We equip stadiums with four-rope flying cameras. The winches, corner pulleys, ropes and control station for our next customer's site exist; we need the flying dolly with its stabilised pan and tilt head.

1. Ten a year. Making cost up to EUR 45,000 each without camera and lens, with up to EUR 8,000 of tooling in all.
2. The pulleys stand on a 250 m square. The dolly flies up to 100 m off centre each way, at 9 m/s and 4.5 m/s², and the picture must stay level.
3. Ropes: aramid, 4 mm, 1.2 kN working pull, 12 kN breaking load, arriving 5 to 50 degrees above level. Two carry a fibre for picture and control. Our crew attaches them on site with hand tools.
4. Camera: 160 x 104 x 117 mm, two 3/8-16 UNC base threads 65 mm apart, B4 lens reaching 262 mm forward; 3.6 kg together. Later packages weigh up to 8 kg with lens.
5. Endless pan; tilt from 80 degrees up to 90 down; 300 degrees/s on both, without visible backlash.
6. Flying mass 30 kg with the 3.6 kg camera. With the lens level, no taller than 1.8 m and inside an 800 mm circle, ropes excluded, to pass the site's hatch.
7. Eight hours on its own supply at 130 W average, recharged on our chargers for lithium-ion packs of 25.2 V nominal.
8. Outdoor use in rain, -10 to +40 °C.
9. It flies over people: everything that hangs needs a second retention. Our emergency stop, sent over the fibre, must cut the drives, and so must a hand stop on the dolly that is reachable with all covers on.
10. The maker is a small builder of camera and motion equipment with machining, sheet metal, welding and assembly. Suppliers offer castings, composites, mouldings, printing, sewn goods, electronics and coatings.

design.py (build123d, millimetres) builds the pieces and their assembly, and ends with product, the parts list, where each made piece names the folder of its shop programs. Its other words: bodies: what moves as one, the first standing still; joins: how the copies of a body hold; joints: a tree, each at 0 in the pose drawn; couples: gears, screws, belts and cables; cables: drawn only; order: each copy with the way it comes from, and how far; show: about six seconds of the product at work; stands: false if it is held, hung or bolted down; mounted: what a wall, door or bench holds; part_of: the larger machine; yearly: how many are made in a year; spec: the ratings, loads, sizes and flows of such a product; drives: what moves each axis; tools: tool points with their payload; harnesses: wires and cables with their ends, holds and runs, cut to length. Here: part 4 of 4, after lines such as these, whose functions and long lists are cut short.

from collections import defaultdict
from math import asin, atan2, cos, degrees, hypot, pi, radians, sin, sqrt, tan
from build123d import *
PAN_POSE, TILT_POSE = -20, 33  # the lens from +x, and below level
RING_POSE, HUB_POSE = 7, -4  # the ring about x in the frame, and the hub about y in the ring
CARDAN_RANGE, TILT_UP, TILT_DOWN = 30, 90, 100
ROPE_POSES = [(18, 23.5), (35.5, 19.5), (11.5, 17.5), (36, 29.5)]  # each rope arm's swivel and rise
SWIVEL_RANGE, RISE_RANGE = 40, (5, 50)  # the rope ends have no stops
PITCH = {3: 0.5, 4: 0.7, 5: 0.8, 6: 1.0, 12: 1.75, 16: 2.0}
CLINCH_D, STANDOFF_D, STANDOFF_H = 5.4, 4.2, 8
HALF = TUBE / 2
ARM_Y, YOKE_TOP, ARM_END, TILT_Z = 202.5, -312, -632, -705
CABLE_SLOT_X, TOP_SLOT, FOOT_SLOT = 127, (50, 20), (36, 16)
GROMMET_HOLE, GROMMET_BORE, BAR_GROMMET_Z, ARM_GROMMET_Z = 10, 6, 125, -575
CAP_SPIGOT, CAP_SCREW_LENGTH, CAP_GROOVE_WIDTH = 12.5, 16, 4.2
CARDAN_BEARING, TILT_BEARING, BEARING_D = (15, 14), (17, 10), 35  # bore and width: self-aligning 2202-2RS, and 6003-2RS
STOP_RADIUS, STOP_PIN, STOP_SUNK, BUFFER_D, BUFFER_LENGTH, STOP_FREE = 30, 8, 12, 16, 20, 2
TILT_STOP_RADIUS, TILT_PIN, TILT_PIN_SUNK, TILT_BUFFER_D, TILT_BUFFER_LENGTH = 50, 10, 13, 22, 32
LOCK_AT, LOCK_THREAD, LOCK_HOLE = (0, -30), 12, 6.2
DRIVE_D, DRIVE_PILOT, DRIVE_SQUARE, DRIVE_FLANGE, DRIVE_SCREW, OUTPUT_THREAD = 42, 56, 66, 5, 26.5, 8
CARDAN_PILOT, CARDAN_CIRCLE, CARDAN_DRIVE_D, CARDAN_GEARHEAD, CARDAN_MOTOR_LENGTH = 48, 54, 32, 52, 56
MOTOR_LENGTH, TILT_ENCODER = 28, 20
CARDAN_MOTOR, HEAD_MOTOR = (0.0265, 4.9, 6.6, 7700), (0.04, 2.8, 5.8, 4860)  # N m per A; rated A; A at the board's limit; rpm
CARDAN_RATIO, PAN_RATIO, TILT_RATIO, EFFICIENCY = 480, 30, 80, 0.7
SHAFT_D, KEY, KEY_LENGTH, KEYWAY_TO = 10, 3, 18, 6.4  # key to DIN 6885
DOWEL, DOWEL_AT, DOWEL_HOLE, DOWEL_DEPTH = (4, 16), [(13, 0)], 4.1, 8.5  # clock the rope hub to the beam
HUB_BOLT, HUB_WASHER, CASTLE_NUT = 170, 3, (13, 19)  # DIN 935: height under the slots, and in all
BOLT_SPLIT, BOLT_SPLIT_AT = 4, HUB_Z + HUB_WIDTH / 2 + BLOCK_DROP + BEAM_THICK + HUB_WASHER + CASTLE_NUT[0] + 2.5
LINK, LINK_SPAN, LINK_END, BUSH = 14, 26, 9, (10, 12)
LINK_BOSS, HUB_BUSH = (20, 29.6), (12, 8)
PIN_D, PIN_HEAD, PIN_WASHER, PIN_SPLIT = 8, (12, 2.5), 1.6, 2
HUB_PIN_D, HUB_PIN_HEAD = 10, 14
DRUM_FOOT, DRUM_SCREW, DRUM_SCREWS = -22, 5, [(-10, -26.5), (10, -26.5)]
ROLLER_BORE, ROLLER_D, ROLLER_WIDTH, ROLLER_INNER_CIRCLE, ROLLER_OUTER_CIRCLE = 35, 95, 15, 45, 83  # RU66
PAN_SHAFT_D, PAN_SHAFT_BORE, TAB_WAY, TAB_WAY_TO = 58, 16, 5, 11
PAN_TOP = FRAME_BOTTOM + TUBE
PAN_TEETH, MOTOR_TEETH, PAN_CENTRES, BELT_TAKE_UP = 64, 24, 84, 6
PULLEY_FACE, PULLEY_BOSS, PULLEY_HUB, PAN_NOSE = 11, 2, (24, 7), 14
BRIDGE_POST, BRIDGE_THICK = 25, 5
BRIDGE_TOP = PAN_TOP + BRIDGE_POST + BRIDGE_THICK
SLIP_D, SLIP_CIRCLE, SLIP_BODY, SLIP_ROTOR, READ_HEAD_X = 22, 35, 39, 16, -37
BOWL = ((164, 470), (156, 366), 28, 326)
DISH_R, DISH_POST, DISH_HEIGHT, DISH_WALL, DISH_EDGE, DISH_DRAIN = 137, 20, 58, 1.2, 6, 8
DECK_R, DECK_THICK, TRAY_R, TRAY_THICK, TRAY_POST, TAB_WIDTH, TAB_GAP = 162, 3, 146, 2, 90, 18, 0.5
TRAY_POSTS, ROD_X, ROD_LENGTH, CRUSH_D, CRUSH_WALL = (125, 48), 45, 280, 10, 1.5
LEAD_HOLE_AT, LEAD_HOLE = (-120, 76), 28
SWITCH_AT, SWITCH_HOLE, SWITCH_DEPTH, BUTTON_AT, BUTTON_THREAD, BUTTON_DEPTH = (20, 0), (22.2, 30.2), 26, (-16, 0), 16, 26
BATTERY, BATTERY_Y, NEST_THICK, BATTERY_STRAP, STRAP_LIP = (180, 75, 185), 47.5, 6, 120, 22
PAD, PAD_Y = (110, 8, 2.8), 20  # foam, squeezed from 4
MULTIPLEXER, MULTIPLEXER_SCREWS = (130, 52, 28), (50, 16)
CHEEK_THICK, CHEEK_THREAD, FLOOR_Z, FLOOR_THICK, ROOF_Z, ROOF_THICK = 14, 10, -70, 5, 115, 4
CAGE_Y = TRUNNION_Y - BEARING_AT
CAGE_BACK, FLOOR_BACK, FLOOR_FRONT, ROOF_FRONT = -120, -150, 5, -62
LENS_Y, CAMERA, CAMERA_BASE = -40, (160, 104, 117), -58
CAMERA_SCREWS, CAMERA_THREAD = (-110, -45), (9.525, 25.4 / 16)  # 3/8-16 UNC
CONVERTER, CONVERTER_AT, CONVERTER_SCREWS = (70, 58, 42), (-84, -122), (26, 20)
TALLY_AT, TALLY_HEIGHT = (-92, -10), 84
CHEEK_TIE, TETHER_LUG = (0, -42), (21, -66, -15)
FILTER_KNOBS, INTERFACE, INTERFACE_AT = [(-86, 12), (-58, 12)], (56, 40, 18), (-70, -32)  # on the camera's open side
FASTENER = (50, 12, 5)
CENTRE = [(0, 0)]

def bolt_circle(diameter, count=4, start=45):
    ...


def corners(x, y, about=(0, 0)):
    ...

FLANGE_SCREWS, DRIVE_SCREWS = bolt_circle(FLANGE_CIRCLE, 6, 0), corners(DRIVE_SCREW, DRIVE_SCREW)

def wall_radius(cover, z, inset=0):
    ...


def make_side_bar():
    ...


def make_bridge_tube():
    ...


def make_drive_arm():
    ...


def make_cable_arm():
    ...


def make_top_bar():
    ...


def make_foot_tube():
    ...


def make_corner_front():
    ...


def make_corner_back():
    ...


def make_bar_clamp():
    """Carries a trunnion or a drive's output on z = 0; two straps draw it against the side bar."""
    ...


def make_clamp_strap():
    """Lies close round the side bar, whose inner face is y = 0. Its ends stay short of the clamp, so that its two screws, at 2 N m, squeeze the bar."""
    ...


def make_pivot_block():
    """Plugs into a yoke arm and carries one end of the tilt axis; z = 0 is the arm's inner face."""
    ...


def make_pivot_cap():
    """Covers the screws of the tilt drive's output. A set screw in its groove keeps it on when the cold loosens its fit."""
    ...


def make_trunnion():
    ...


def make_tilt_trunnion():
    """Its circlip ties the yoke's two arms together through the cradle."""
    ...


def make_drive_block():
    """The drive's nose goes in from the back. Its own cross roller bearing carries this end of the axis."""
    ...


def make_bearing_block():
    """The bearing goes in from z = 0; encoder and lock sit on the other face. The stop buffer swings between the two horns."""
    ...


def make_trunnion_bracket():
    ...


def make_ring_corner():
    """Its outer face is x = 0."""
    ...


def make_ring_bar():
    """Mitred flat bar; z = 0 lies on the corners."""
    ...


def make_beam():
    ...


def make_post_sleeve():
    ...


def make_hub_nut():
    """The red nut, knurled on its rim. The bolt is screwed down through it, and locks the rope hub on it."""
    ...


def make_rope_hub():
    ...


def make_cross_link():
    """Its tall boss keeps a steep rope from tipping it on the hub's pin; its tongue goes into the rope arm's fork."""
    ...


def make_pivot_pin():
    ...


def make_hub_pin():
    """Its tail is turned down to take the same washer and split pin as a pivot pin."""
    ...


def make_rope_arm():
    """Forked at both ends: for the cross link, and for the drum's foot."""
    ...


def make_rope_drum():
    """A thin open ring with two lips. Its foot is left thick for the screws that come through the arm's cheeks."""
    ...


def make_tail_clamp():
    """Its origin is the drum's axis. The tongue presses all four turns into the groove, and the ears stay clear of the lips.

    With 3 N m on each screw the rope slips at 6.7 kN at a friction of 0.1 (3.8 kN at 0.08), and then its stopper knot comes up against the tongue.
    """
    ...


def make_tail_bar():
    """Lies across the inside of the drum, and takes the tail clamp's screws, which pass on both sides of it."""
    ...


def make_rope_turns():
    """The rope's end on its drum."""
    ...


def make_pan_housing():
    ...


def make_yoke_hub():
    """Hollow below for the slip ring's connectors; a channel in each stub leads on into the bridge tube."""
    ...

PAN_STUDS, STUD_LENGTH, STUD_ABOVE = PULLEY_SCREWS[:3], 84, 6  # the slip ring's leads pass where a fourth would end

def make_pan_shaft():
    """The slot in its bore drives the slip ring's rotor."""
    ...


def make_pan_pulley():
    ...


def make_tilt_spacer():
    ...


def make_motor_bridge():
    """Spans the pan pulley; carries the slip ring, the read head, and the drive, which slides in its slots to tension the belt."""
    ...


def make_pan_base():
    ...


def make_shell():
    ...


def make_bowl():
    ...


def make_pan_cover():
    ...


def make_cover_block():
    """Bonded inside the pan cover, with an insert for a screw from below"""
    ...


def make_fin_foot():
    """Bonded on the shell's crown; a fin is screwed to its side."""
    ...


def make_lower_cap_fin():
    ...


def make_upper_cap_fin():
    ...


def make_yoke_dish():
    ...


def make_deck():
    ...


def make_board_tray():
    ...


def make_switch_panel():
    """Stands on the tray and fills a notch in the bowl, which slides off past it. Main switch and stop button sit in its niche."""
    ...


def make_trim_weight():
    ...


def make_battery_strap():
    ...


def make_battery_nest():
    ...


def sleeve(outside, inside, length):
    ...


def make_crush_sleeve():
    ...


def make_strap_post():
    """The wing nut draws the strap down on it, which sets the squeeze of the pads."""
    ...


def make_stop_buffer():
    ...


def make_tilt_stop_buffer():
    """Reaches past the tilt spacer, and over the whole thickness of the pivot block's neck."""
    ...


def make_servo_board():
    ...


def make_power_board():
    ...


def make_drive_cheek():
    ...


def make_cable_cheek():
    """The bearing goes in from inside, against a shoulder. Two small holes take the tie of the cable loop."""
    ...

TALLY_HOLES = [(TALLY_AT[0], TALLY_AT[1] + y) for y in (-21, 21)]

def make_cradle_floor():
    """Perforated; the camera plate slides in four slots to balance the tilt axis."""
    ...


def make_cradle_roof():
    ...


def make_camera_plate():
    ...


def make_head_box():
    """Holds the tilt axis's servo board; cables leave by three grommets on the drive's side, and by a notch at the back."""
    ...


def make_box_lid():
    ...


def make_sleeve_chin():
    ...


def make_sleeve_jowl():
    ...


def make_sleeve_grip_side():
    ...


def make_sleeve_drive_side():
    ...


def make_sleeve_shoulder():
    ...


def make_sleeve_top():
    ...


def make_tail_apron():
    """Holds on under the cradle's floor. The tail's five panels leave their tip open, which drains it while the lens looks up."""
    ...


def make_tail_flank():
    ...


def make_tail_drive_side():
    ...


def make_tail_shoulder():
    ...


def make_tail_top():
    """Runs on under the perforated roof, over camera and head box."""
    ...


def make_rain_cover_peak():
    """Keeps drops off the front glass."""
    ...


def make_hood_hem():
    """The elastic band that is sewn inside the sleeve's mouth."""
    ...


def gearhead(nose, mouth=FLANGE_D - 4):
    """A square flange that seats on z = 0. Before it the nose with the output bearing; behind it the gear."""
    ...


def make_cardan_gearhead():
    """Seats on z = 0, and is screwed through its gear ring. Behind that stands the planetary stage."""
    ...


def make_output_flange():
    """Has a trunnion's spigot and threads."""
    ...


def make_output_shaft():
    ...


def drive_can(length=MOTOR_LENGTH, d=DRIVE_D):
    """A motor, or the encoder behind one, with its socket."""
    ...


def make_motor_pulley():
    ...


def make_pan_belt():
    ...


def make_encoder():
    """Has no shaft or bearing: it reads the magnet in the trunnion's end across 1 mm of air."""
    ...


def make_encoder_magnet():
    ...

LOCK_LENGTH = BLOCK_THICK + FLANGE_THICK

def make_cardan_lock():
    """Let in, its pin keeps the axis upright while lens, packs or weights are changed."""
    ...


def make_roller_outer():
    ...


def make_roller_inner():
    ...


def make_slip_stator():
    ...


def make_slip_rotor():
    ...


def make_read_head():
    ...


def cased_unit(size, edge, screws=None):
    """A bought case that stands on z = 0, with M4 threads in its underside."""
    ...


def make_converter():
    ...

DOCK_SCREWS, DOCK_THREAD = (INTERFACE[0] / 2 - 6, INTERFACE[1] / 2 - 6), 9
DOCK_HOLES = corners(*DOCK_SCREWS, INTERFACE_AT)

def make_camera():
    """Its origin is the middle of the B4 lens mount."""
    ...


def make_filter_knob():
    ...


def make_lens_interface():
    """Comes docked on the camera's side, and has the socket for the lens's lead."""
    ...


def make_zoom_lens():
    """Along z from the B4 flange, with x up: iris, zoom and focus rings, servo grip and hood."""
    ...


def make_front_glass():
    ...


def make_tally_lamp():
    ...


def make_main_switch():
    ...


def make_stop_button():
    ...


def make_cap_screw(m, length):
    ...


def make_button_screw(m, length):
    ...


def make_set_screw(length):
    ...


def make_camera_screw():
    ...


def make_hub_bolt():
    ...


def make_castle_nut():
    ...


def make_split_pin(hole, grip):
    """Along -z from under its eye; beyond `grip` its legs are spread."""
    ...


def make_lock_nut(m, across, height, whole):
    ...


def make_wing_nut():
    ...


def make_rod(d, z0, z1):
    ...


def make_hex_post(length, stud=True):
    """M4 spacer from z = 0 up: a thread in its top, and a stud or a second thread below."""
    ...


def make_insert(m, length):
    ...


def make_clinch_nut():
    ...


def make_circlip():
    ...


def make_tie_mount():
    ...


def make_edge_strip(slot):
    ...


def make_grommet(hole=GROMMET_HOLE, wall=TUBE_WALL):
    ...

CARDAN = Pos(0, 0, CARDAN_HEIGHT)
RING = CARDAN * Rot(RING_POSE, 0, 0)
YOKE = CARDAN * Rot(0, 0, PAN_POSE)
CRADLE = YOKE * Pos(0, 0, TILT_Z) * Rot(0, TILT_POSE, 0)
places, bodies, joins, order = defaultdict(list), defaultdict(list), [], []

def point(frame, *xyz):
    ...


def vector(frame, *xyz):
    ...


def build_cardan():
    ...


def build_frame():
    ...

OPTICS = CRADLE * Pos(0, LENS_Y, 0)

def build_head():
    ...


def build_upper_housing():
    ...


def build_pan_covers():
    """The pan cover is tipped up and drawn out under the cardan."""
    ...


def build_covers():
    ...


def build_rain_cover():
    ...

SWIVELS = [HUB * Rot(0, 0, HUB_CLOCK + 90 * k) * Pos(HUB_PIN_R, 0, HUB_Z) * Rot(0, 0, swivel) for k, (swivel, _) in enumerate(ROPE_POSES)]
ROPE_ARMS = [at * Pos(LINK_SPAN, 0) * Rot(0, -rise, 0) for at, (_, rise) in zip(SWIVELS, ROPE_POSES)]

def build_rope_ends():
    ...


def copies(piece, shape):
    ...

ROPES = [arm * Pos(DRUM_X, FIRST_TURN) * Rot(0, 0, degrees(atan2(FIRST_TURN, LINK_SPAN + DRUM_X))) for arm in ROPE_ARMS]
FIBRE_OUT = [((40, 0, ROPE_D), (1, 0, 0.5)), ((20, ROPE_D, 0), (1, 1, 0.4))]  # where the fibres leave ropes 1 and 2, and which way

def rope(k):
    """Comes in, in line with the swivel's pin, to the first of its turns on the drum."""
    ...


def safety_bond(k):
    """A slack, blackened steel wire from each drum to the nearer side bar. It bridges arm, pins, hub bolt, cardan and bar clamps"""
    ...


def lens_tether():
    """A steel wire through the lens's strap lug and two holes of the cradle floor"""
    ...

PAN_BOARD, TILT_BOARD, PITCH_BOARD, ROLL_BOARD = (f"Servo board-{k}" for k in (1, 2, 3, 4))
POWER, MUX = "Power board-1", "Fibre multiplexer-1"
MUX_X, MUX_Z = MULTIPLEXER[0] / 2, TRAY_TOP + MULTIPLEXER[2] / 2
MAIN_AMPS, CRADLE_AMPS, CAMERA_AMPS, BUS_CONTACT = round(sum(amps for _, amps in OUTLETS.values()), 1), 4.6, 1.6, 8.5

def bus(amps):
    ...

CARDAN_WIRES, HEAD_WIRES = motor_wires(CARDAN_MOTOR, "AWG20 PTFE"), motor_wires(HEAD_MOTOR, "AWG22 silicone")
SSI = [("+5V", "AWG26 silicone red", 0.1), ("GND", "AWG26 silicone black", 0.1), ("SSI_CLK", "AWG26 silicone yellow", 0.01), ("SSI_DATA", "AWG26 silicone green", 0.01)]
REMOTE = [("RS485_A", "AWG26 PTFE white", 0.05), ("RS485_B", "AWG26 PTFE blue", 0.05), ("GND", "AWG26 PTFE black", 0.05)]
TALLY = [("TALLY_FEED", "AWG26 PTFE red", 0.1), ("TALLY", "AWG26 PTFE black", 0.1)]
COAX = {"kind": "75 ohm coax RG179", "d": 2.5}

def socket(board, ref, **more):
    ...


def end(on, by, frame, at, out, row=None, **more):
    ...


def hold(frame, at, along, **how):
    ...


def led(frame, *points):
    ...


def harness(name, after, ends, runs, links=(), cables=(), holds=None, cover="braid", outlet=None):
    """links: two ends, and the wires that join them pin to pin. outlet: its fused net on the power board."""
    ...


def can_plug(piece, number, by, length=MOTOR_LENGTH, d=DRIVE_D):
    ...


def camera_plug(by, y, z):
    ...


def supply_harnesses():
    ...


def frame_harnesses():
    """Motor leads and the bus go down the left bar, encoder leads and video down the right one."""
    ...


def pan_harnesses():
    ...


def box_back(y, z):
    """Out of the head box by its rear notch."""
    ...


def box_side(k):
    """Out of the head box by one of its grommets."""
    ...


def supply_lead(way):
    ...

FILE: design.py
def head_harnesses():
    """The slip ring's tails unplug in the yoke hub. The trunk crosses the tilt axis in a loop round it, which bends and twists only a little."""
    def inline(by, x, way, mates):
        return {"by": by, "body": "yoke", "at": point(YOKE, x, -36, -338), "out": vector(YOKE, 0, way, 0), "mates": mates}

    for name, by, x, cores in (("Bus", "Micro-Fit 2x2", -4.5, {"links": [("ring", "plug", bus(CRADLE_AMPS))]}), ("Video", "SMA", 4.5, {"cables": [{**COAX, "from": "ring", "to": "plug"}]})):
        ring = end("Slip ring rotor-1", "lead", YOKE, (0.7 * x, 0, BRIDGE_TOP - SLIP_BODY - SLIP_ROTOR), (0, 0, -1), (0, 1, 0))
        yield harness(f"{name} tail", "Zoom lens-1", {"ring": ring, "plug": inline(by, x, 1, f"Head trunk.{name.lower()} in")}, [["ring", *led(YOKE, (0.7 * x, 0, -318)), "plug"]], **cores)
    ends = {"bus in": inline("Micro-Fit 2x2", -4.5, -1, "Bus tail.plug"), "video in": inline("SMA", 4.5, -1, "Video tail.plug"),
            "board": socket(TILT_BOARD, "J1", fitted_in_place=True), "video": {**camera_plug("BNC", -30, 25), "fitted_in_place": True},
            "outlet": socket(TILT_BOARD, "J2"), "supply": supply_lead(-1)}
    holds = {"joined": hold(YOKE, (0, -90, -336), (0, -1, 0)), "grommet": hold(YOKE, (1 - HALF, -ARM_Y, ARM_GROMMET_Z), (-1, 0, 0), by="Grommet-6"),
             "tie": hold(CRADLE, (CHEEK_TIE[0], -CAGE_Y - 3, CHEEK_TIE[1]), (1, 0, 0), tie="Cable cheek-1"),
             "fork": hold(CRADLE, (-132, -97, FLOOR_Z + 3), (-1, 0, 0), tie="Cradle floor-1")}
    yoke = led(YOKE, (0, -175, -334), (0, -194, -341), (0, -199, -362), (8, -ARM_Y, -540))
    loop = led(YOKE, (-75, -198, -580), (-125, -190, -625), (-115, -182, -680), (-62, -175, -714))
    runs = [["bus in", "joined"], ["video in", "joined"],
            ["joined", *yoke, "grommet", *loop, "tie", *led(CRADLE, (24, -173, -48), (40, -160, -57), (22, -146, -60), (-20, -142, -56), (-68, -124, -52), (-96, -106, -60)), "fork",
             *led(CRADLE, (-170, -100, -48), (-205, -98, -5), (-212, -78, 22)), "video"],
            ["fork", *led(CRADLE, (-160, -84, -62), (-174, -50, -52), (-186, 20, -24)), *box_back(9, 92)[::-1], "board"],
            ["fork", *led(CRADLE, (-164, -88, -56), (-182, -56, -44), (-194, 20, -14)), *box_back(3, 101)[::-1], "outlet"],
            ["fork", *led(CRADLE, (-112, -104, -58), (-112, -120, -46), (-130, -122, -52), (-133, -122, -70)), "supply"]]
    links = [("bus in", "board", bus(CRADLE_AMPS)), ("outlet", "supply", bus(CAMERA_AMPS)[:2])]
    yield harness("Head trunk", "Zoom lens-1", ends, runs, holds=holds, links=links, cables=[{**COAX, "from": "video in", "to": "video"}])
    yield harness("Camera remote", "Zoom lens-1", {"board": socket(TILT_BOARD, "J5"), "far": camera_plug("push-pull 3", 22, 25)},
                  [["board", *box_back(-8, 92), *led(CRADLE, (-204, 26, 24), (-218, -2, 25)), "far"]], links=[("board", "far", REMOTE)])

    # What leaves the head box by its side is tied to the drive cheek's post, clear of the arm that swings past outside
    ends = {"drive": socket(TILT_BOARD, "J3", fitted_in_place=True), "motor": can_plug("Tilt motor", 1, "push-pull 8"),
            "angle": socket(TILT_BOARD, "J4", fitted_in_place=True), "encoder": can_plug("Tilt encoder", 1, "M5 4", TILT_ENCODER),
            "tally": socket(TILT_BOARD, "J6", fitted_in_place=True), "lamp": end("Tally lamp-1", "lead", CRADLE, (*TALLY_AT, ROOF_Z + ROOF_THICK), (-0.7, 0.7, -1), (1, 1, 0))}
    runs = [["drive", *box_side(1), *led(CRADLE, (-102, 134, 28)), "post", *led(CRADLE, (-102, 146, 94), (-66, 138, 104), (-22, 129, 90)), "motor"],
            ["post", *led(CRADLE, (-94, 136, 24)), *box_side(0)[::-1], "angle"],
            ["post", *led(CRADLE, (-100, 144, 88), (-55, 124, 92), (-15, 108, 74)), "encoder"],
            ["post", *led(CRADLE, (-112, 134, 30)), *box_side(2)[::-1], "tally"],
            ["post", *led(CRADLE, (-110, 144, 98), (-104, 126, 112.5), (-102, 80, 112.5), (-102, 11, 112.5)), "lamp"]]
    holds = {"post": hold(CRADLE, (CAGE_BACK + 5, CAGE_Y - CHEEK_THICK - 4, 62), (0, 0, 1), tie="Drive cheek-1")}
    yield harness("Cradle loom", "Zoom lens-1", ends, runs, holds=holds, links=[("drive", "motor", HEAD_WIRES), ("angle", "encoder", SSI), ("tally", "lamp", TALLY)])
    loop = led(CRADLE, (-34, -122, -70), (-27, -120, -20), (-37, -120, 28), (-66, -118, 54), (-123, -112, 66), (-180, -84, 62), (-214, -56, 48))
    yield harness("Camera power", "Zoom lens-1", {"supply": supply_lead(1), "camera": camera_plug("push-pull 2", 4, 42)}, [["supply", *loop, "camera"]], cover="grey sleeve",
                  links=[("supply", "camera", [("+12V", "AWG20 PTFE red", 3), ("GND", "AWG20 PTFE black", 3)])])
    ends = {"lens": end("Zoom lens-1", "lead", OPTICS, (95, -66, -35), (0, 0, -1)), "camera": end("Lens interface-1", "push-pull 12", places["Lens interface"][0], (INTERFACE[0] / 2, -12, INTERFACE[2] / 2), (1, 0, 0))}
    yield harness("Lens lead", "Zoom lens-1", ends, [["lens", *led(OPTICS, (75, -62, -57)), "camera"]], cover=None,
                  cables=[{"kind": "12-core lens cable", "d": 4, "from": "lens", "to": "camera", "amps": 0.5}])


def fibre_harnesses():
    """Two ropes carry a fibre. Each leaves its rope before the drum in a slack loop, and is coiled at a top corner of the frame."""
    def coil(side, z):
        return led(CARDAN, *[(side * (211 + x), -24, z + rise) for x, rise in bolt_circle(78, 6, 60)[:5]])

    def on_bowl(bearing, z, rise):
        return hold(CARDAN * Rot(0, 0, bearing), (wall_radius(BOWL, z) + 1.5, 0, z), (0, 1, rise), by="tape", on="Bowl-1", after="Bowl-1")

    front = -HALF - 2
    left = ({"tie": hold(CARDAN, (-251, front, 414), (0.1, 0, 1), tie="Side bar-1"), "top": hold(CARDAN, (-206, front, 444), (1, 0, 0), tie="Top bar-1"),
             "coil": hold(CARDAN, (-197, front, 450), (1, 0, -0.2), tie="Top bar-1"), "drape": on_bowl(258, 425, 0.3), "last": on_bowl(312, 430, -0.1)},
            led(CARDAN, (172, -138, 185), (130, -175, 228), (50, -165, 238), (-110, -100, 300), (-222, -40, 352)),
            ["top", *coil(-1, 405)[1:], *led(CARDAN, (-242, -25, 425)), "coil", *led(CARDAN, (-160, -62, 420), (-105, -130, 398)), "drape", *led(CARDAN, (42, -160, 434)), "last",
             *led(CARDAN, (175, -70, 422), (198, -30, 412), (165, -5, 402))])
    right = ({"tie": hold(CARDAN, (250, front, 422), (-1.2, 0, 1), tie="Side bar-2"), "coil": hold(CARDAN, (240, front, 413), (-1.2, 0, 1), tie="Side bar-2")},
             led(CARDAN, (25, 195, 155), (140, 200, 175), (275, 85, 140), (345, -25, 200), (315, -40, 330)),
             [*coil(1, 390)[1:], *led(CARDAN, (256, -22, 384)), "coil", *led(CARDAN, (200, -16, 424), (160, 3, 415))])
    for k, (holds, loop, way) in enumerate((left, right)):
        # The fibre goes on in the rope's core; its breakout is left out
        tail = {"by": "open", "body": f"rope arm {k + 1}", "at": point(ROPES[k], *FIBRE_OUT[k][0]), "out": vector(ROPES[k], *FIBRE_OUT[k][1])}
        yield harness(f"Fibre {k + 1}", "@rope end 4", {"rope": tail, "mux": end(MUX, "LC", CARDAN, (MUX_X, 12 * k - 12, MUX_Z), (1, 0, 0), (0, 1, 0))},
                      [["rope", *loop, "tie", *way, "mux"]], cover="white sleeve", holds=holds, cables=[{"kind": "fibre", "d": 2.4, "from": "rope", "to": "mux"}])


# ================================================================ the product
SECTION, ALLOY, STRONG, SHEET = "aluminium 6063-T6", "aluminium 6061-T6", "aluminium 7075-T6", "aluminium 5052-H32"
STAINLESS, STEEL, SILVER = "stainless steel 17-4PH", "stainless steel", "silver paint"
BLACK, BRIGHT, HARD = "#1e1e20 anodised", "anodised aluminium", "#4a4a48 anodised"
ROPE_WHITE = "#e8e6dc plastic"
CARDAN_DRIVE = "sealed servo actuator: brushless motor 24 V 100 W with Hall sensors, planetary stage 4.8:1, strain wave gear size 17 100:1, cross roller output bearing"
PAN_DRIVE = "servo actuator: brushless motor 24 V 70 W with Hall sensors, strain wave gear size 14 30:1, 10 mm keyed shaft"
TILT_DRIVE = "sealed servo actuator: brushless motor 24 V 70 W, strain wave gear size 14 80:1, cross roller output bearing, 19 bit SSI encoder on the output"
SWIVEL_BEARING = "sealed self-aligning ball bearing 2202-2RS, 15 x 35 x 14"
STOP_BUTTON = "sealed latching emergency stop button with its nut, 16 mm, one break contact, 30 V DC 1 A"
PAN_BEARING = "crossed roller bearing RU66 UU, 35 x 95 x 15"
SLIP_RING = "capsule slip ring, 2 x 10 A, 2 x 2 A and one 3G-SDI channel"
BOX_CAMERA = "HD box camera, 2/3 inch, B4 mount, with two filter wheels and a lens interface, 12 V 20 W"
LENS = "wide zoom lens 14 x 4.3, B4 mount, with zoom, focus and iris servos"


def made(folder, material, finish):
    return {"folder": folder, "material": material, "finish": finish}


def bought(name, grams, finish, material="stainless steel", **more):
    return {"bought": name, "grams": grams, "finish": finish, "material": material, **more}


def stainless(standard):
    return {"bought": standard, "finish": STEEL, "material": STEEL}


def threads(points, z0, z1, d=4, pitch=PITCH[4], male=False):
    return [{"male": male, "d": d, "pitch": pitch, "from": [x, y, z0], "to": [x, y, z1]} for x, y in points]


def post(length, stud=True):
    lower = threads(CENTRE, 0, -8, male=True) if stud else threads(CENTRE, 0, 10)
    return bought(f"hexagon spacer M4 x {length}, {'male' if stud else 'female'}-female", round(0.3 * length), STEEL, threads=threads(CENTRE, length, length - 10) + lower)


def hinge(name, on, moves, frame, axis, **more):
    return {"name": name, "type": "hinge", "on": on, "moves": moves, "at": point(frame, 0, 0, 0), "axis": vector(frame, *axis), **more}


def drive(joint, by, motor, ratio):
    per_amp, rated, peak, rpm = motor
    torque = per_amp * ratio * EFFICIENCY
    return {"joint": joint, "by": by, "rated": round(rated * torque, 1), "peak": round(peak * torque), "speed": min(round(6 * rpm / ratio), 360)}


def rope_joints():
    """Each rope end turns on two pins, and its rope's pull holds it in line."""
    for k, (swivel, rise) in enumerate(ROPE_POSES):
        link, arm = f"cross link {k + 1}", f"rope arm {k + 1}"
        yield hinge(f"rope swivel {k + 1}", "hub", link, SWIVELS[k], (0, 0, 1), range=[-SWIVEL_RANGE - swivel, SWIVEL_RANGE - swivel], holds_by="load")
        yield hinge(f"rope rise {k + 1}", link, arm, ROPE_ARMS[k], (0, -1, 0), range=[end - rise for end in RISE_RANGE], holds_by="load")


build_cardan()
build_frame()
build_head()
build_upper_housing()
build_pan_covers()
build_rope_ends()
build_covers()
build_rain_cover()

if __name__ == "__main__":
    assembly = Compound(children=[
        *copies("Side bar", make_side_bar()),  # Side bar
        *copies("Top bar", make_top_bar()),  # Top bar
        *copies("Foot tube", make_foot_tube()),  # Foot tube
        *copies("Bridge tube", make_bridge_tube()),  # Bridge tube
        *copies("Drive arm", make_drive_arm()),  # Drive arm
        *copies("Cable arm", make_cable_arm()),  # Cable arm
        *copies("Corner front", make_corner_front()),  # Corner front
        *copies("Corner back", make_corner_back()),  # Corner back
        *copies("Bar clamp", make_bar_clamp()),  # Bar clamp
        *copies("Clamp strap", make_clamp_strap()),  # Clamp strap
        *copies("Pivot block", make_pivot_block()),  # Pivot block
        *copies("Pivot cap", make_pivot_cap()),  # Pivot cap
        *copies("Trunnion", make_trunnion()),  # Trunnion
        *copies("Tilt trunnion", make_tilt_trunnion()),  # Tilt trunnion
        *copies("Drive block", make_drive_block()),  # Drive block
        *copies("Bearing block", make_bearing_block()),  # Bearing block
        *copies("Trunnion bracket", make_trunnion_bracket()),  # Trunnion bracket
        *copies("Ring corner", make_ring_corner()),  # Ring corner
        *copies("Ring bar", make_ring_bar()),  # Ring bar
        *copies("Beam", make_beam()),  # Beam
        *copies("Post sleeve", make_post_sleeve()),  # Post sleeve
        *copies("Hub nut", make_hub_nut()),  # Hub nut
        *copies("Rope hub", make_rope_hub()),  # Rope hub
        *copies("Cross link", make_cross_link()),  # Cross link
        *copies("Pivot pin", make_pivot_pin()),  # Pivot pin
        *copies("Hub pin", make_hub_pin()),  # Hub pin
        *copies("Rope arm", make_rope_arm()),  # Rope arm
        *copies("Rope drum", make_rope_drum()),  # Rope drum
        *copies("Tail clamp", make_tail_clamp()),  # Tail clamp
        *copies("Tail bar", make_tail_bar()),  # Tail bar
        *copies("Pan housing", make_pan_housing()),  # Pan housing
        *copies("Yoke hub", make_yoke_hub()),  # Yoke hub
        *copies("Pan shaft", make_pan_shaft()),  # Pan shaft
        *copies("Pan pulley", make_pan_pulley()),  # Pan pulley
        *copies("Tilt spacer", make_tilt_spacer()),  # Tilt spacer
        *copies("Motor bridge", make_motor_bridge()),  # Motor bridge
        *copies("Pan base", make_pan_base()),  # Pan base
        *copies("Shell", make_shell()),  # Shell
        *copies("Bowl", make_bowl()),  # Bowl
        *copies("Pan cover", make_pan_cover()),  # Pan cover
        *copies("Cover block", make_cover_block()),  # Cover block
        *copies("Fin foot", make_fin_foot()),  # Fin foot
        *copies("Lower cap fin", make_lower_cap_fin()),  # Lower cap fin
        *copies("Upper cap fin", make_upper_cap_fin()),  # Upper cap fin
        *copies("Yoke dish", make_yoke_dish()),  # Yoke dish
        *copies("Deck", make_deck()),  # Deck
        *copies("Board tray", make_board_tray()),  # Board tray
        *copies("Switch panel", make_switch_panel()),  # Switch panel
        *copies("Trim weight", make_trim_weight()),  # Trim weight
        *copies("Battery strap", make_battery_strap()),  # Battery strap
        *copies("Battery nest", make_battery_nest()),  # Battery nest
        *copies("Crush sleeve", make_crush_sleeve()),  # Crush sleeve
        *copies("Strap post", make_strap_post()),  # Strap post
        *copies("Stop buffer", make_stop_buffer()),  # Stop buffer
        *copies("Servo board", make_servo_board()),  # Servo board
        *copies("Power board", make_power_board()),  # Power board
        *copies("Drive cheek", make_drive_cheek()),  # Drive cheek
        *copies("Cable cheek", make_cable_cheek()),  # Cable cheek
        *copies("Cradle floor", make_cradle_floor()),  # Cradle floor
        *copies("Cradle roof", make_cradle_roof()),  # Cradle roof
        *copies("Camera plate", make_camera_plate()),  # Camera plate
        *copies("Head box", make_head_box()),  # Head box
        *copies("Box lid", make_box_lid()),  # Box lid
        *copies("Sleeve chin", make_sleeve_chin()),  # Sleeve chin
        *copies("Sleeve jowl", make_sleeve_jowl()),  # Sleeve jowl
        *copies("Sleeve grip side", make_sleeve_grip_side()),  # Sleeve grip side
        *copies("Sleeve drive side", make_sleeve_drive_side()),  # Sleeve drive side
        *copies("Sleeve shoulder", make_sleeve_shoulder()),  # Sleeve shoulder
        *copies("Sleeve top", make_sleeve_top()),  # Sleeve top
        *copies("Tail apron", make_tail_apron()),  # Tail apron
        *copies("Tail flank", make_tail_flank()),  # Tail flank
        *copies("Tail drive side", make_tail_drive_side()),  # Tail drive side
        *copies("Tail shoulder", make_tail_shoulder()),  # Tail shoulder
        *copies("Tail top", make_tail_top()),  # Tail top
        *copies("Rain cover peak", make_rain_cover_peak()),  # Rain cover peak
        *copies("Tilt stop buffer", make_tilt_stop_buffer()),  # Tilt stop buffer
        *copies("Cardan gearhead", make_cardan_gearhead()),  # Cardan gearhead
        *copies("Cardan motor", drive_can(CARDAN_MOTOR_LENGTH, CARDAN_DRIVE_D)),  # Cardan motor
        *copies("Cardan output", make_output_flange()),  # Cardan output
        *copies("Pan gearhead", gearhead(PAN_NOSE, SHAFT_D)),  # Pan gearhead
        *copies("Pan motor", drive_can()),  # Pan motor
        *copies("Pan output shaft", make_output_shaft()),  # Pan output shaft
        *copies("Tilt gearhead", gearhead(CHEEK_THICK)),  # Tilt gearhead
        *copies("Tilt motor", drive_can()),  # Tilt motor
        *copies("Tilt encoder", drive_can(TILT_ENCODER)),  # Tilt encoder
        *copies("Tilt output", make_output_flange()),  # Tilt output
        *copies("Motor pulley", make_motor_pulley()),  # Motor pulley
        *copies("Pan belt", make_pan_belt()),  # Pan belt
        *copies("Encoder", make_encoder()),  # Encoder
        *copies("Encoder magnet", make_encoder_magnet()),  # Encoder magnet
        *copies("Cardan lock", make_cardan_lock()),  # Cardan lock
        *copies("Cardan bearing outer ring", sleeve(BEARING_D, 21.05, CARDAN_BEARING[1])),  # Cardan bearing outer ring
        *copies("Cardan bearing inner ring", sleeve(21, *CARDAN_BEARING)),  # Cardan bearing inner ring
        *copies("Tilt bearing outer ring", sleeve(BEARING_D, 22.85, TILT_BEARING[1])),  # Tilt bearing outer ring
        *copies("Tilt bearing inner ring", sleeve(22.8, *TILT_BEARING)),  # Tilt bearing inner ring
        *copies("Pan bearing outer ring", make_roller_outer()),  # Pan bearing outer ring
        *copies("Pan bearing inner ring", make_roller_inner()),  # Pan bearing inner ring
        *copies("Slip ring stator", make_slip_stator()),  # Slip ring stator
        *copies("Slip ring rotor", make_slip_rotor()),  # Slip ring rotor
        *copies("Pan encoder ring", sleeve(80, PAN_SHAFT_D + 0.1, PULLEY_BOSS)),  # Pan encoder ring
        *copies("Pan encoder read head", make_read_head()),  # Pan encoder read head
        *copies("Battery", cased_unit(BATTERY, 5)),  # Battery
        *copies("Fibre multiplexer", cased_unit(MULTIPLEXER, 2, MULTIPLEXER_SCREWS)),  # Fibre multiplexer
        *copies("Main switch", make_main_switch()),  # Main switch
        *copies("Stop button", make_stop_button()),  # Stop button
        *copies("Stop button nut", sleeve(20, BUTTON_THREAD, 5)),  # Stop button nut
        *copies("Camera supply", make_converter()),  # Camera supply
        *copies("Camera", make_camera()),  # Camera
        *copies("Filter knob", make_filter_knob()),  # Filter knob
        *copies("Lens interface", make_lens_interface()),  # Lens interface
        *copies("Zoom lens", make_zoom_lens()),  # Zoom lens
        *copies("Front glass", make_front_glass()),  # Front glass
        *copies("Tally lamp", make_tally_lamp()),  # Tally lamp
        *copies("Hood hem", make_hood_hem()),  # Hood hem
        *copies("Cover fastener", cased_unit(FASTENER, 0.3)),  # Cover fastener
        *copies("Rope turns", make_rope_turns()),  # Rope turns
        *copies("Tie mount", make_tie_mount()),  # Tie mount
        *copies("Battery pad", cased_unit(PAD, 0.3)),  # Battery pad
        *copies("Top edge strip", make_edge_strip(TOP_SLOT)),  # Top edge strip
        *copies("Foot edge strip", make_edge_strip(FOOT_SLOT)),  # Foot edge strip
        *copies("Deck grommet", make_grommet(LEAD_HOLE, DECK_THICK)),  # Deck grommet
        *copies("Grommet", make_grommet()),  # Grommet
        *copies("Hub bolt", make_hub_bolt()),  # Hub bolt
        *copies("Hub washer", sleeve(30, 17, HUB_WASHER)),  # Hub washer
        *copies("Hub castle nut", make_castle_nut()),  # Hub castle nut
        *copies("Hub split pin", make_split_pin(BOLT_SPLIT, 22)),  # Hub split pin
        *copies("Hub dowel", make_rod(DOWEL[0], 0, DOWEL[1])),  # Hub dowel
        *copies("Link bush", sleeve(BUSH[0], PIN_D, BUSH[1])),  # Link bush
        *copies("Hub bush", sleeve(HUB_BUSH[0], HUB_PIN_D, HUB_BUSH[1])),  # Hub bush
        *copies("Pin washer", sleeve(16, 8.4, PIN_WASHER)),  # Pin washer
        *copies("Split pin", make_split_pin(PIN_SPLIT, PIN_D)),  # Split pin
        *copies("Circlip", make_circlip()),  # Circlip
        *copies("Drive washer", sleeve(9, 4.3, 0.8)),  # Drive washer
        *copies("Drive nut", make_lock_nut(4, 7, 3.2, 5)),  # Drive nut
        *copies("Pan stud", make_rod(4, -STUD_LENGTH, 0)),  # Pan stud
        *copies("Tie rod", make_rod(6, -ROD_LENGTH, 0)),  # Tie rod
        *copies("Rod washer", sleeve(12, 6.4, 1.6)),  # Rod washer
        *copies("Rod nut", make_lock_nut(6, 10, 5.2, 7)),  # Rod nut
        *copies("Wing nut, nylon patch", make_wing_nut()),  # Wing nut, nylon patch
        *copies("Stop pin", make_rod(STOP_PIN, 0, STOP_SUNK + BUFFER_LENGTH)),  # Stop pin
        *copies("Tilt stop pin", make_rod(TILT_PIN, 0, TILT_PIN_SUNK + TILT_BUFFER_LENGTH)),  # Tilt stop pin
        *copies("Tube screw, thread lock", make_button_screw(4, 8)),  # Tube screw, thread lock
        *copies("Cover screw, nylon patch", make_button_screw(4, 8)),  # Cover screw, nylon patch
        *copies("Case screw, nylon patch", make_cap_screw(4, 10)),  # Case screw, nylon patch
        *copies("Corner screw, thread lock", make_button_screw(3, 25)),  # Corner screw, thread lock
        *copies("Board screw, thread lock", make_button_screw(3, 6)),  # Board screw, thread lock
        *copies("Sensor screw, nylon patch", make_button_screw(3, 8)),  # Sensor screw, nylon patch
        *copies("Flange screw, thread lock", make_cap_screw(4, 12)),  # Flange screw, thread lock
        *copies("Pan screw, thread lock", make_cap_screw(4, 20)),  # Pan screw, thread lock
        *copies("Pulley screw, thread lock", make_cap_screw(4, 25)),  # Pulley screw, thread lock
        *copies("Yoke screw, thread lock", make_cap_screw(4, 50)),  # Yoke screw, thread lock
        *copies("Trunnion screw, thread lock", make_cap_screw(5, 12)),  # Trunnion screw, thread lock
        *copies("Drum screw, thread lock", make_button_screw(DRUM_SCREW, 12)),  # Drum screw, thread lock
        *copies("Cradle screw, thread lock", make_cap_screw(5, 12)),  # Cradle screw, thread lock
        *copies("Clamp screw, nylon patch", make_cap_screw(4, 20)),  # Clamp screw, nylon patch
        *copies("Tail screw, nylon patch", make_cap_screw(4, 16)),  # Tail screw, nylon patch
        *copies("Gear screw, thread lock", make_cap_screw(3, 25)),  # Gear screw, thread lock
        *copies("Dock screw, thread lock", make_cap_screw(3, 25)),  # Dock screw, thread lock
        *copies("Foot screw, thread lock", make_cap_screw(6, 20)),  # Foot screw, thread lock
        *copies("Pivot screw, thread lock", make_cap_screw(5, 25)),  # Pivot screw, thread lock
        *copies("Ring screw, thread lock", make_button_screw(5, 20)),  # Ring screw, thread lock
        *copies("Block screw, thread lock", make_cap_screw(6, 25)),  # Block screw, thread lock
        *copies("Set screw, thread lock", make_set_screw(5)),  # Set screw, thread lock
        *copies("Cap set screw, thread lock", make_set_screw(CAP_SCREW_LENGTH)),  # Cap set screw, thread lock
        *copies("Camera screw", make_camera_screw()),  # Camera screw
        *copies("Bridge post", make_hex_post(BRIDGE_POST)),  # Bridge post
        *copies("Dish post", make_hex_post(DISH_POST)),  # Dish post
        *copies("Tray post", make_hex_post(TRAY_POST, stud=False)),  # Tray post
        *copies("Board standoff", sleeve(STANDOFF_D, 3, STANDOFF_H)),  # Board standoff
        *copies("Clinch nut", make_clinch_nut()),  # Clinch nut
        *copies("Insert", make_insert(4, 6)),  # Insert
        *copies("Board insert", make_insert(3, 5)),  # Board insert
    ])

product = {
    "name": "Cable-suspended stadium camera robot: flying dolly with stabilised pan and tilt head",
    "yearly": 10,
    "part_of": "four-rope camera system, whose winches and corner pulleys stand at the stadium's corners",
    "stands": False,
    "mounted": ["Rope hub-1"],
    "pieces": {
        "Side bar": made("side_bar", SECTION, BLACK),
        "Top bar": made("top_bar", SECTION, BLACK),
        "Foot tube": made("foot_tube", SECTION, BLACK),
        "Bridge tube": made("bridge_tube", SECTION, BLACK),
        "Drive arm": made("drive_arm", SECTION, BLACK),
        "Cable arm": made("cable_arm", SECTION, BLACK),
        "Corner front": made("corner_front", ALLOY, BLACK),
        "Corner back": made("corner_back", ALLOY, BLACK),
        "Bar clamp": made("bar_clamp", ALLOY, BLACK),
        "Clamp strap": made("clamp_strap", STRONG, BLACK),
        "Pivot block": made("pivot_block", ALLOY, BLACK),
        "Pivot cap": made("pivot_cap", "acetal (POM)", "white plastic"),
        "Trunnion": made("trunnion", "alloy steel 42CrMo4", "nickel plated steel"),
        "Tilt trunnion": made("tilt_trunnion", "alloy steel 42CrMo4", "nickel plated steel"),
        "Drive block": made("drive_block", ALLOY, BLACK),

        "Bearing block": made("bearing_block", ALLOY, BLACK),
        "Trunnion bracket": made("trunnion_bracket", ALLOY, BLACK),
        "Ring corner": made("ring_corner", STRONG, BLACK),
        "Ring bar": made("ring_bar", ALLOY, BLACK),
        "Beam": made("beam", STRONG, BLACK),
        "Post sleeve": made("post_sleeve", ALLOY, BRIGHT),
        "Hub nut": made("hub_nut", ALLOY, "#c81e24 anodised"),
        "Rope hub": made("rope_hub", STRONG, BLACK),
        "Cross link": made("cross_link", STAINLESS, STEEL),
        "Pivot pin": made("pivot_pin", STAINLESS, STEEL),
        "Hub pin": made("hub_pin", STAINLESS, STEEL),
        "Rope arm": made("rope_arm", STRONG, BLACK),
        "Rope drum": made("rope_drum", STRONG, "#7d766a anodised"),
        "Tail clamp": made("tail_clamp", STRONG, BLACK),
        "Tail bar": made("tail_bar", "stainless steel 304", STEEL),
        "Pan housing": made("pan_housing", ALLOY, BLACK),
        "Yoke hub": made("yoke_hub", ALLOY, BLACK),
        "Pan shaft": made("pan_shaft", STRONG, BLACK),
        "Pan pulley": made("pan_pulley", STRONG, HARD),
        "Tilt spacer": made("tilt_spacer", ALLOY, BLACK),
        "Motor bridge": made("motor_bridge", ALLOY, BRIGHT),
        "Pan base": made("pan_base", SHEET, BLACK),
        "Shell": made("shell", "ABS", SILVER),
        "Bowl": made("bowl", "ASA", "black plastic"),
        "Pan cover": made("pan_cover", "ABS", SILVER),
        "Cover block": made("cover_block", "ASA", "black plastic"),
        "Fin foot": made("fin_foot", "ASA", "black plastic"),
        "Lower cap fin": made("lower_cap_fin", "ASA", "black plastic"),
        "Upper cap fin": made("upper_cap_fin", "ASA", "black plastic"),
        "Yoke dish": made("yoke_dish", "aluminium 1050-H14", "polished aluminium"),
        "Deck": made("deck", SHEET, BRIGHT),
        "Board tray": made("board_tray", SHEET, BRIGHT),
        "Switch panel": made("switch_panel", "PA12", "black plastic"),
        "Trim weight": made("trim_weight", "stainless steel 304", STEEL),
        "Battery strap": made("battery_strap", SHEET, BRIGHT),
        "Battery nest": made("battery_nest", SHEET, BRIGHT),
        "Crush sleeve": made("crush_sleeve", ALLOY, "aluminium"),
        "Strap post": made("strap_post", ALLOY, "aluminium"),
        "Stop buffer": made("stop_buffer", "TPU", "black rubber"),
        "Servo board": made("servo_board", "FR4", "green"),
        "Power board": made("power_board", "FR4", "green"),
        "Drive cheek": made("drive_cheek", ALLOY, BLACK),
        "Cable cheek": made("cable_cheek", ALLOY, BLACK),
        "Cradle floor": made("cradle_floor", ALLOY, BLACK),
        "Cradle roof": made("cradle_roof", ALLOY, BLACK),
        "Camera plate": made("camera_plate", ALLOY, BLACK),
        "Head box": made("head_box", "PA12", "grey plastic"),
        "Box lid": made("box_lid", SHEET, BRIGHT),
        "Sleeve chin": made("sleeve_chin", "fabric", "black fabric"),
        "Sleeve jowl": made("sleeve_jowl", "fabric", "black fabric"),
        "Sleeve grip side": made("sleeve_grip_side", "fabric", "black fabric"),
        "Sleeve drive side": made("sleeve_drive_side", "fabric", "black fabric"),
        "Sleeve shoulder": made("sleeve_shoulder", "fabric", "black fabric"),
        "Sleeve top": made("sleeve_top", "fabric", "black fabric"),
        "Tail apron": made("tail_apron", "fabric", "black fabric"),
        "Tail flank": made("tail_flank", "fabric", "black fabric"),
        "Tail drive side": made("tail_drive_side", "fabric", "black fabric"),
        "Tail shoulder": made("tail_shoulder", "fabric", "black fabric"),
        "Tail top": made("tail_top", "fabric", "black fabric"),
        "Rain cover peak": made("rain_cover_peak", "fabric", "black fabric"),
        "Tilt stop buffer": made("tilt_stop_buffer", "TPU", "black rubber"),
        "Cardan gearhead": bought(CARDAN_DRIVE, 450, "black paint"),
        "Cardan motor": bought(CARDAN_DRIVE, 190, "dark grey paint"),
        "Cardan output": bought(CARDAN_DRIVE, 140, STEEL, threads=threads(FLANGE_SCREWS, 0, OUTPUT_THREAD, 5, PITCH[5])),
        "Pan gearhead": bought(PAN_DRIVE, 240, "black paint"),
        "Pan motor": bought(PAN_DRIVE, 150, STEEL),
        "Pan output shaft": bought(PAN_DRIVE, 100, STEEL),
        "Tilt gearhead": bought(TILT_DRIVE, 240, "black paint"),
        "Tilt motor": bought(TILT_DRIVE, 150, STEEL),
        "Tilt encoder": bought(TILT_DRIVE, 60, BLACK, "aluminium"),
        "Tilt output": bought(TILT_DRIVE, 140, STEEL, threads=threads(FLANGE_SCREWS, 0, OUTPUT_THREAD, 5, PITCH[5])),
        "Motor pulley": bought("flanged timing pulley 5MGT, 24 teeth, 10 mm bore with keyway", 40, "aluminium", "aluminium",
                               threads=[{"male": False, "d": 4, "pitch": PITCH[4], "from": [0, PULLEY_HUB[0] / 2, -PULLEY_HUB[1] / 2], "to": [0, SHAFT_D / 2, -PULLEY_HUB[1] / 2]}]),
        "Pan belt": bought("timing belt 400-5MGT-9", 15, "black rubber", "rubber CR"),
        "Encoder": bought("sealed bearingless magnetic absolute encoder, 17 bit, SSI at TTL level, 5 V", 100, BLACK, "aluminium"),
        "Encoder magnet": bought("diametric magnet in an aluminium holder, 8 mm shank", 4, "aluminium", "aluminium"),
        "Cardan lock": bought("index plunger M12 with rest position, 6 mm pin", 30, STEEL, threads=threads(CENTRE, 0, -LOCK_LENGTH, LOCK_THREAD, PITCH[LOCK_THREAD], male=True)),
        "Cardan bearing outer ring": bought(SWIVEL_BEARING, 42, STEEL),
        "Cardan bearing inner ring": bought(SWIVEL_BEARING, 18, STEEL),
        "Tilt bearing outer ring": {"bought": "BEARING 6003"},
        "Tilt bearing inner ring": {"bought": "BEARING 6003"},
        "Pan bearing outer ring": bought(PAN_BEARING, 350, "steel", "steel"),
        "Pan bearing inner ring": bought(PAN_BEARING, 270, "steel", "steel", threads=threads(bolt_circle(ROLLER_INNER_CIRCLE, 8), 0, ROLLER_WIDTH)),
        "Slip ring stator": bought(SLIP_RING, 45, "black plastic", "PC"),
        "Slip ring rotor": bought(SLIP_RING, 20, "black plastic", "PC"),
        "Pan encoder ring": bought("magnetic ring for an absolute encoder, 80 x 58 x 2", 30, "dark grey plastic"),
        "Pan encoder read head": bought("absolute encoder read head, 19 bit, SSI at TTL level, 5 V", 10, "black plastic", "PC"),
        "Battery": bought("lithium-ion battery 25.2 V 29 Ah with protection board, fuse and thermistor", 4100, "dark grey plastic", "PC-ABS"),
        "Fibre multiplexer": bought("fibre multiplexer for 3G-SDI, sync, CAN and a stop contact, two LC ports, 24 V 6 W", 260, "blue paint", "aluminium",
                                    threads=threads(corners(*MULTIPLEXER_SCREWS), 0, 9)),
        "Main switch": bought("sealed snap-in rocker switch 30 V DC 25 A", 16, "black plastic", "PA6"),
        "Stop button": bought(STOP_BUTTON, 14, "red plastic", "PA6", threads=threads(CENTRE, 0, -11, BUTTON_THREAD, 1, male=True)),
        "Stop button nut": bought(STOP_BUTTON, 1, "black plastic", "PA6", threads=threads(CENTRE, 0, 5, BUTTON_THREAD, 1)),
        "Camera supply": bought("sealed DC-DC converter 24 V to 12 V 60 W", 260, "aluminium", "aluminium", threads=threads(corners(*CONVERTER_SCREWS), 0, 9)),
        "Camera": bought(BOX_CAMERA, 1500, "dark grey paint", "aluminium",
                         threads=threads([(x, 0) for x in CAMERA_SCREWS], CAMERA_BASE, CAMERA_BASE + 11, *CAMERA_THREAD)
                         + [{"male": False, "d": 3, "pitch": PITCH[3], "from": [x, -CAMERA[1] / 2, z], "to": [x, DOCK_THREAD - CAMERA[1] / 2, z]} for x, z in DOCK_HOLES]),
        "Filter knob": bought(BOX_CAMERA, 10, "aluminium", "aluminium"),
        "Lens interface": bought(BOX_CAMERA, 50, "aluminium", "aluminium"),
        "Zoom lens": bought(LENS, 1850, "black paint", "aluminium"),
        "Front glass": bought(LENS, 150, "clear", "glass"),
        "Tally lamp": bought("LED tally lamp 24 V 2 W", 60, "white plastic", "PC", threads=threads([(0, y - TALLY_AT[1]) for _, y in TALLY_HOLES], 0, 8)),
        "Hood hem": bought("elastic band 6 mm, short", 4, "black fabric", "fabric"),
        "Cover fastener": bought("hook-and-loop strip 12 wide, both halves", 2, "black fabric", "fabric"),
        "Rope turns": bought("aramid rope 4 mm, its last metre", 14, ROPE_WHITE, "fabric"),
        "Tie mount": bought("self-adhesive cable tie mount 12.5 x 12.5", 1, "black plastic", "ABS"),
        "Battery pad": bought("self-adhesive EPDM foam strip 8 x 4", 1, "black rubber", "foam"),
        "Top edge strip": bought("EPDM edge strip for 2 mm, 123 long", 1, "black rubber", "rubber EPDM"),
        "Foot edge strip": bought("EPDM edge strip for 2 mm, 90 long", 1, "black rubber", "rubber EPDM"),
        "Deck grommet": bought("EPDM cable grommet for a 28 mm hole", 2, "black rubber", "rubber EPDM"),
        "Grommet": bought("EPDM cable grommet for a 10 mm hole", 1, "black rubber", "rubber EPDM"),
        "Hub bolt": bought("hexagon bolt M16 x 170 A2-70, with a split pin hole to DIN 962", 270, STEEL, threads=threads(CENTRE, 0, -HUB_BOLT, 16, PITCH[16], male=True)),
        "Hub washer": {"bought": "ISO7089 M16"},
        "Hub castle nut": bought("castle nut DIN 935 M16 A2", 36, STEEL, threads=threads(CENTRE, 0, CASTLE_NUT[1], 16, PITCH[16])),
        "Hub split pin": bought("split pin ISO 1234, 4 x 32", 3, STEEL, set=True),
        "Hub dowel": {"bought": "ISO2338 4x16"},
        "Link bush": bought("PTFE-lined bronze bush 8 x 10 x 12", 3, "bronze", "bronze"),
        "Hub bush": bought("PTFE-lined bronze bush 10 x 12 x 8", 2, "bronze", "bronze"),
        "Pin washer": {"bought": "ISO7089 M8"},
        "Split pin": bought("split pin ISO 1234, 2 x 12", 0.4, STEEL, set=True),
        "Circlip": bought("circlip DIN 471, 17 x 1", 1, STEEL, flexible=True),
        "Drive washer": {"bought": "ISO7089 M4"},
        "Drive nut": {"bought": "ISO10511 M4"},
        "Pan stud": {"bought": "ROD M4x84"},
        "Tie rod": {"bought": "ROD M6x280"},
        "Rod washer": {"bought": "ISO7089 M6"},
        "Rod nut": {"bought": "ISO7040 M6"},
        "Wing nut, nylon patch": {"bought": "DIN315 M6"},
        "Stop pin": bought("hardened stainless dowel DIN 6325, 8 m6 x 32", 12.5, STEEL, "stainless steel 420"),
        "Tilt stop pin": bought("hardened stainless dowel DIN 6325, 10 m6 x 45", 27.5, STEEL, "stainless steel 420"),
        "Tube screw, thread lock": stainless("ISO7380 M4x8"),
        "Cover screw, nylon patch": stainless("ISO7380 M4x8"),
        "Case screw, nylon patch": {"bought": "ISO4762 M4x10"},
        "Corner screw, thread lock": stainless("ISO7380 M3x25"),
        "Board screw, thread lock": {"bought": "ISO7380 M3x6"},
        "Sensor screw, nylon patch": {"bought": "ISO7380 M3x8"},
        "Flange screw, thread lock": {"bought": "ISO4762 M4x12"},
        "Pan screw, thread lock": {"bought": "ISO4762 M4x20"},
        "Pulley screw, thread lock": {"bought": "ISO4762 M4x25"},
        "Yoke screw, thread lock": {"bought": "ISO4762 M4x50"},
        "Trunnion screw, thread lock": {"bought": "ISO4762 M5x12"},
        "Drum screw, thread lock": stainless("ISO7380 M5x12"),
        "Cradle screw, thread lock": {"bought": "ISO4762 M5x12"},
        "Clamp screw, nylon patch": {"bought": "ISO4762 M4x20"},
        "Tail screw, nylon patch": stainless("ISO4762 M4x16"),
        "Gear screw, thread lock": {"bought": "ISO4762 M3x25"},
        "Dock screw, thread lock": {"bought": "ISO4762 M3x25"},
        "Foot screw, thread lock": {"bought": "ISO4762 M6x20"},
        "Pivot screw, thread lock": {"bought": "ISO4762 M5x25"},
        "Ring screw, thread lock": {"bought": "ISO7380 M5x20"},
        "Block screw, thread lock": {"bought": "ISO4762 M6x25"},
        "Set screw, thread lock": {"bought": "ISO4026 M4x5"},
        "Cap set screw, thread lock": stainless("ISO4026 M4x16"),
        "Camera screw": bought("camera screw 3/8-16 UNC x 16", 15, STEEL, threads=threads(CENTRE, 0, -16, *CAMERA_THREAD, male=True)),
        "Bridge post": post(BRIDGE_POST),
        "Dish post": post(DISH_POST),
        "Tray post": post(TRAY_POST, stud=False),
        "Board standoff": {"bought": "STANDOFF M3x8"},
        "Clinch nut": {"bought": "CLINCH M4"},
        "Insert": {"bought": "INSERT M4x6"},
        "Board insert": {"bought": "INSERT M3x5"},
    },
    "bodies": dict(bodies),
    "joins": joins,
    "joints": [
        hinge("cardan roll", "hub", "ring", RING, (0, 1, 0), range=[HUB_POSE - CARDAN_RANGE, HUB_POSE + CARDAN_RANGE]),
        hinge("cardan pitch", "ring", "frame", CARDAN, (1, 0, 0), range=[RING_POSE - CARDAN_RANGE, RING_POSE + CARDAN_RANGE]),
        hinge("pan", "frame", "yoke", CARDAN * Pos(0, 0, PAN_TOP - ROLLER_WIDTH / 2), (0, 0, 1)),
        hinge("tilt", "yoke", "cradle", CRADLE, (0, -1, 0), range=[TILT_POSE - TILT_DOWN, TILT_POSE + TILT_UP]),
        hinge("motor pulley", "frame", "motor pulley", places["Motor pulley"][0], (0, 0, 1)),
        *rope_joints(),
    ],
    "couples": [{"follows": "motor pulley", "drive": "pan", "ratio": PAN_TEETH / MOTOR_TEETH, "between": ["Motor pulley-1", "Pan pulley-1"], "belt": "Pan belt-1"}],
    "drives": [
        drive("cardan roll", ["Cardan gearhead-1", "Cardan output-1"], CARDAN_MOTOR, CARDAN_RATIO),
        drive("cardan pitch", ["Cardan gearhead-2", "Cardan output-2"], CARDAN_MOTOR, CARDAN_RATIO),
        drive("pan", ["Pan gearhead-1", "Pan output shaft-1"], HEAD_MOTOR, PAN_RATIO * PAN_TEETH / MOTOR_TEETH),
        drive("tilt", ["Tilt gearhead-1", "Tilt output-1"], HEAD_MOTOR, TILT_RATIO),
    ],
    "tools": [{"on": "Camera-1", "at": point(OPTICS, -14, 0, 0), "payload_kg": 8}],
    # Supply: two 25.2 V packs, each through a 20 A fuse and an ideal diode, then the main switch, make the 24 V rail (17.7 A with all at its rating).
    #   The rail feeds the multiplexer (power board J5, 2 A fuse), and through the stop relay the drives and their brake chopper (31.2 V, 160 W).
    #   The stop button (J8) drops the relay. So do the stops at winches and station, or a dark fibre, by the multiplexer's contact (J9).
    #   J6 and J7, 7.5 A fuses: pitch and roll boards; each motor takes 4.9 A, and 6.6 A at peak.
    #   J4, 10 A fuse: the trunk down the left bar to the pan board; 7.4 A, and 13.4 A should pan and tilt ever both start at their peak.
    #   Pan board J2 feeds the slip ring, and that the tilt board; tilt board J2 feeds the 12 V 5 A supply of camera and lens.
    #   Each servo board makes its own 5 V (1 A; Hall sensors, encoder) and 3.3 V (controller, gyro, transceivers).
    #   Each motor hangs on J3 of its board, each encoder on J4; camera control on J5, tally on J6 of the tilt board.
    #   No axis has a brake; two plungers lock the cardan for service. The boards' firmware is not part of this design.
    "cables": [*(make(k) for make in (rope, safety_bond) for k in range(len(ROPE_POSES))), lens_tether()],
    "harnesses": [*supply_harnesses(), *frame_harnesses(), *pan_harnesses(), *head_harnesses(), *fibre_harnesses()],
    "order": order,
    "show": [
        {"move": {"tilt": 33, "pan": -70}, "seconds": 1.2},
        {"move": {"cardan roll": 14, "pan": -180, "tilt": -20, "rope rise 1": 8, "rope rise 3": -6}, "seconds": 1.4},
        {"move": {"cardan roll": -10, "cardan pitch": 16, "pan": -290, "tilt": -57, "rope rise 1": -6, "rope rise 3": 8}, "seconds": 1.4},
        {"move": {"cardan roll": 0, "cardan pitch": -16, "pan": -360, "tilt": 60, "rope rise 1": 0, "rope rise 3": 0}, "seconds": 1.4},
        {"move": {"cardan pitch": 0, "tilt": 0}, "seconds": 1},
    ],
    "spec": {"grams": 30000, "volts": 25.2, "watts": 130, "run_hours": 8, "use": "outdoor", "celsius": [-10, 40],
             "loads": [{"on": "Rope drum-1", "newtons": 1200, "way": vector(ROPES[0], 1, 0, 0), "at": point(ROPES[0], 0, 0, 0)}]},
}
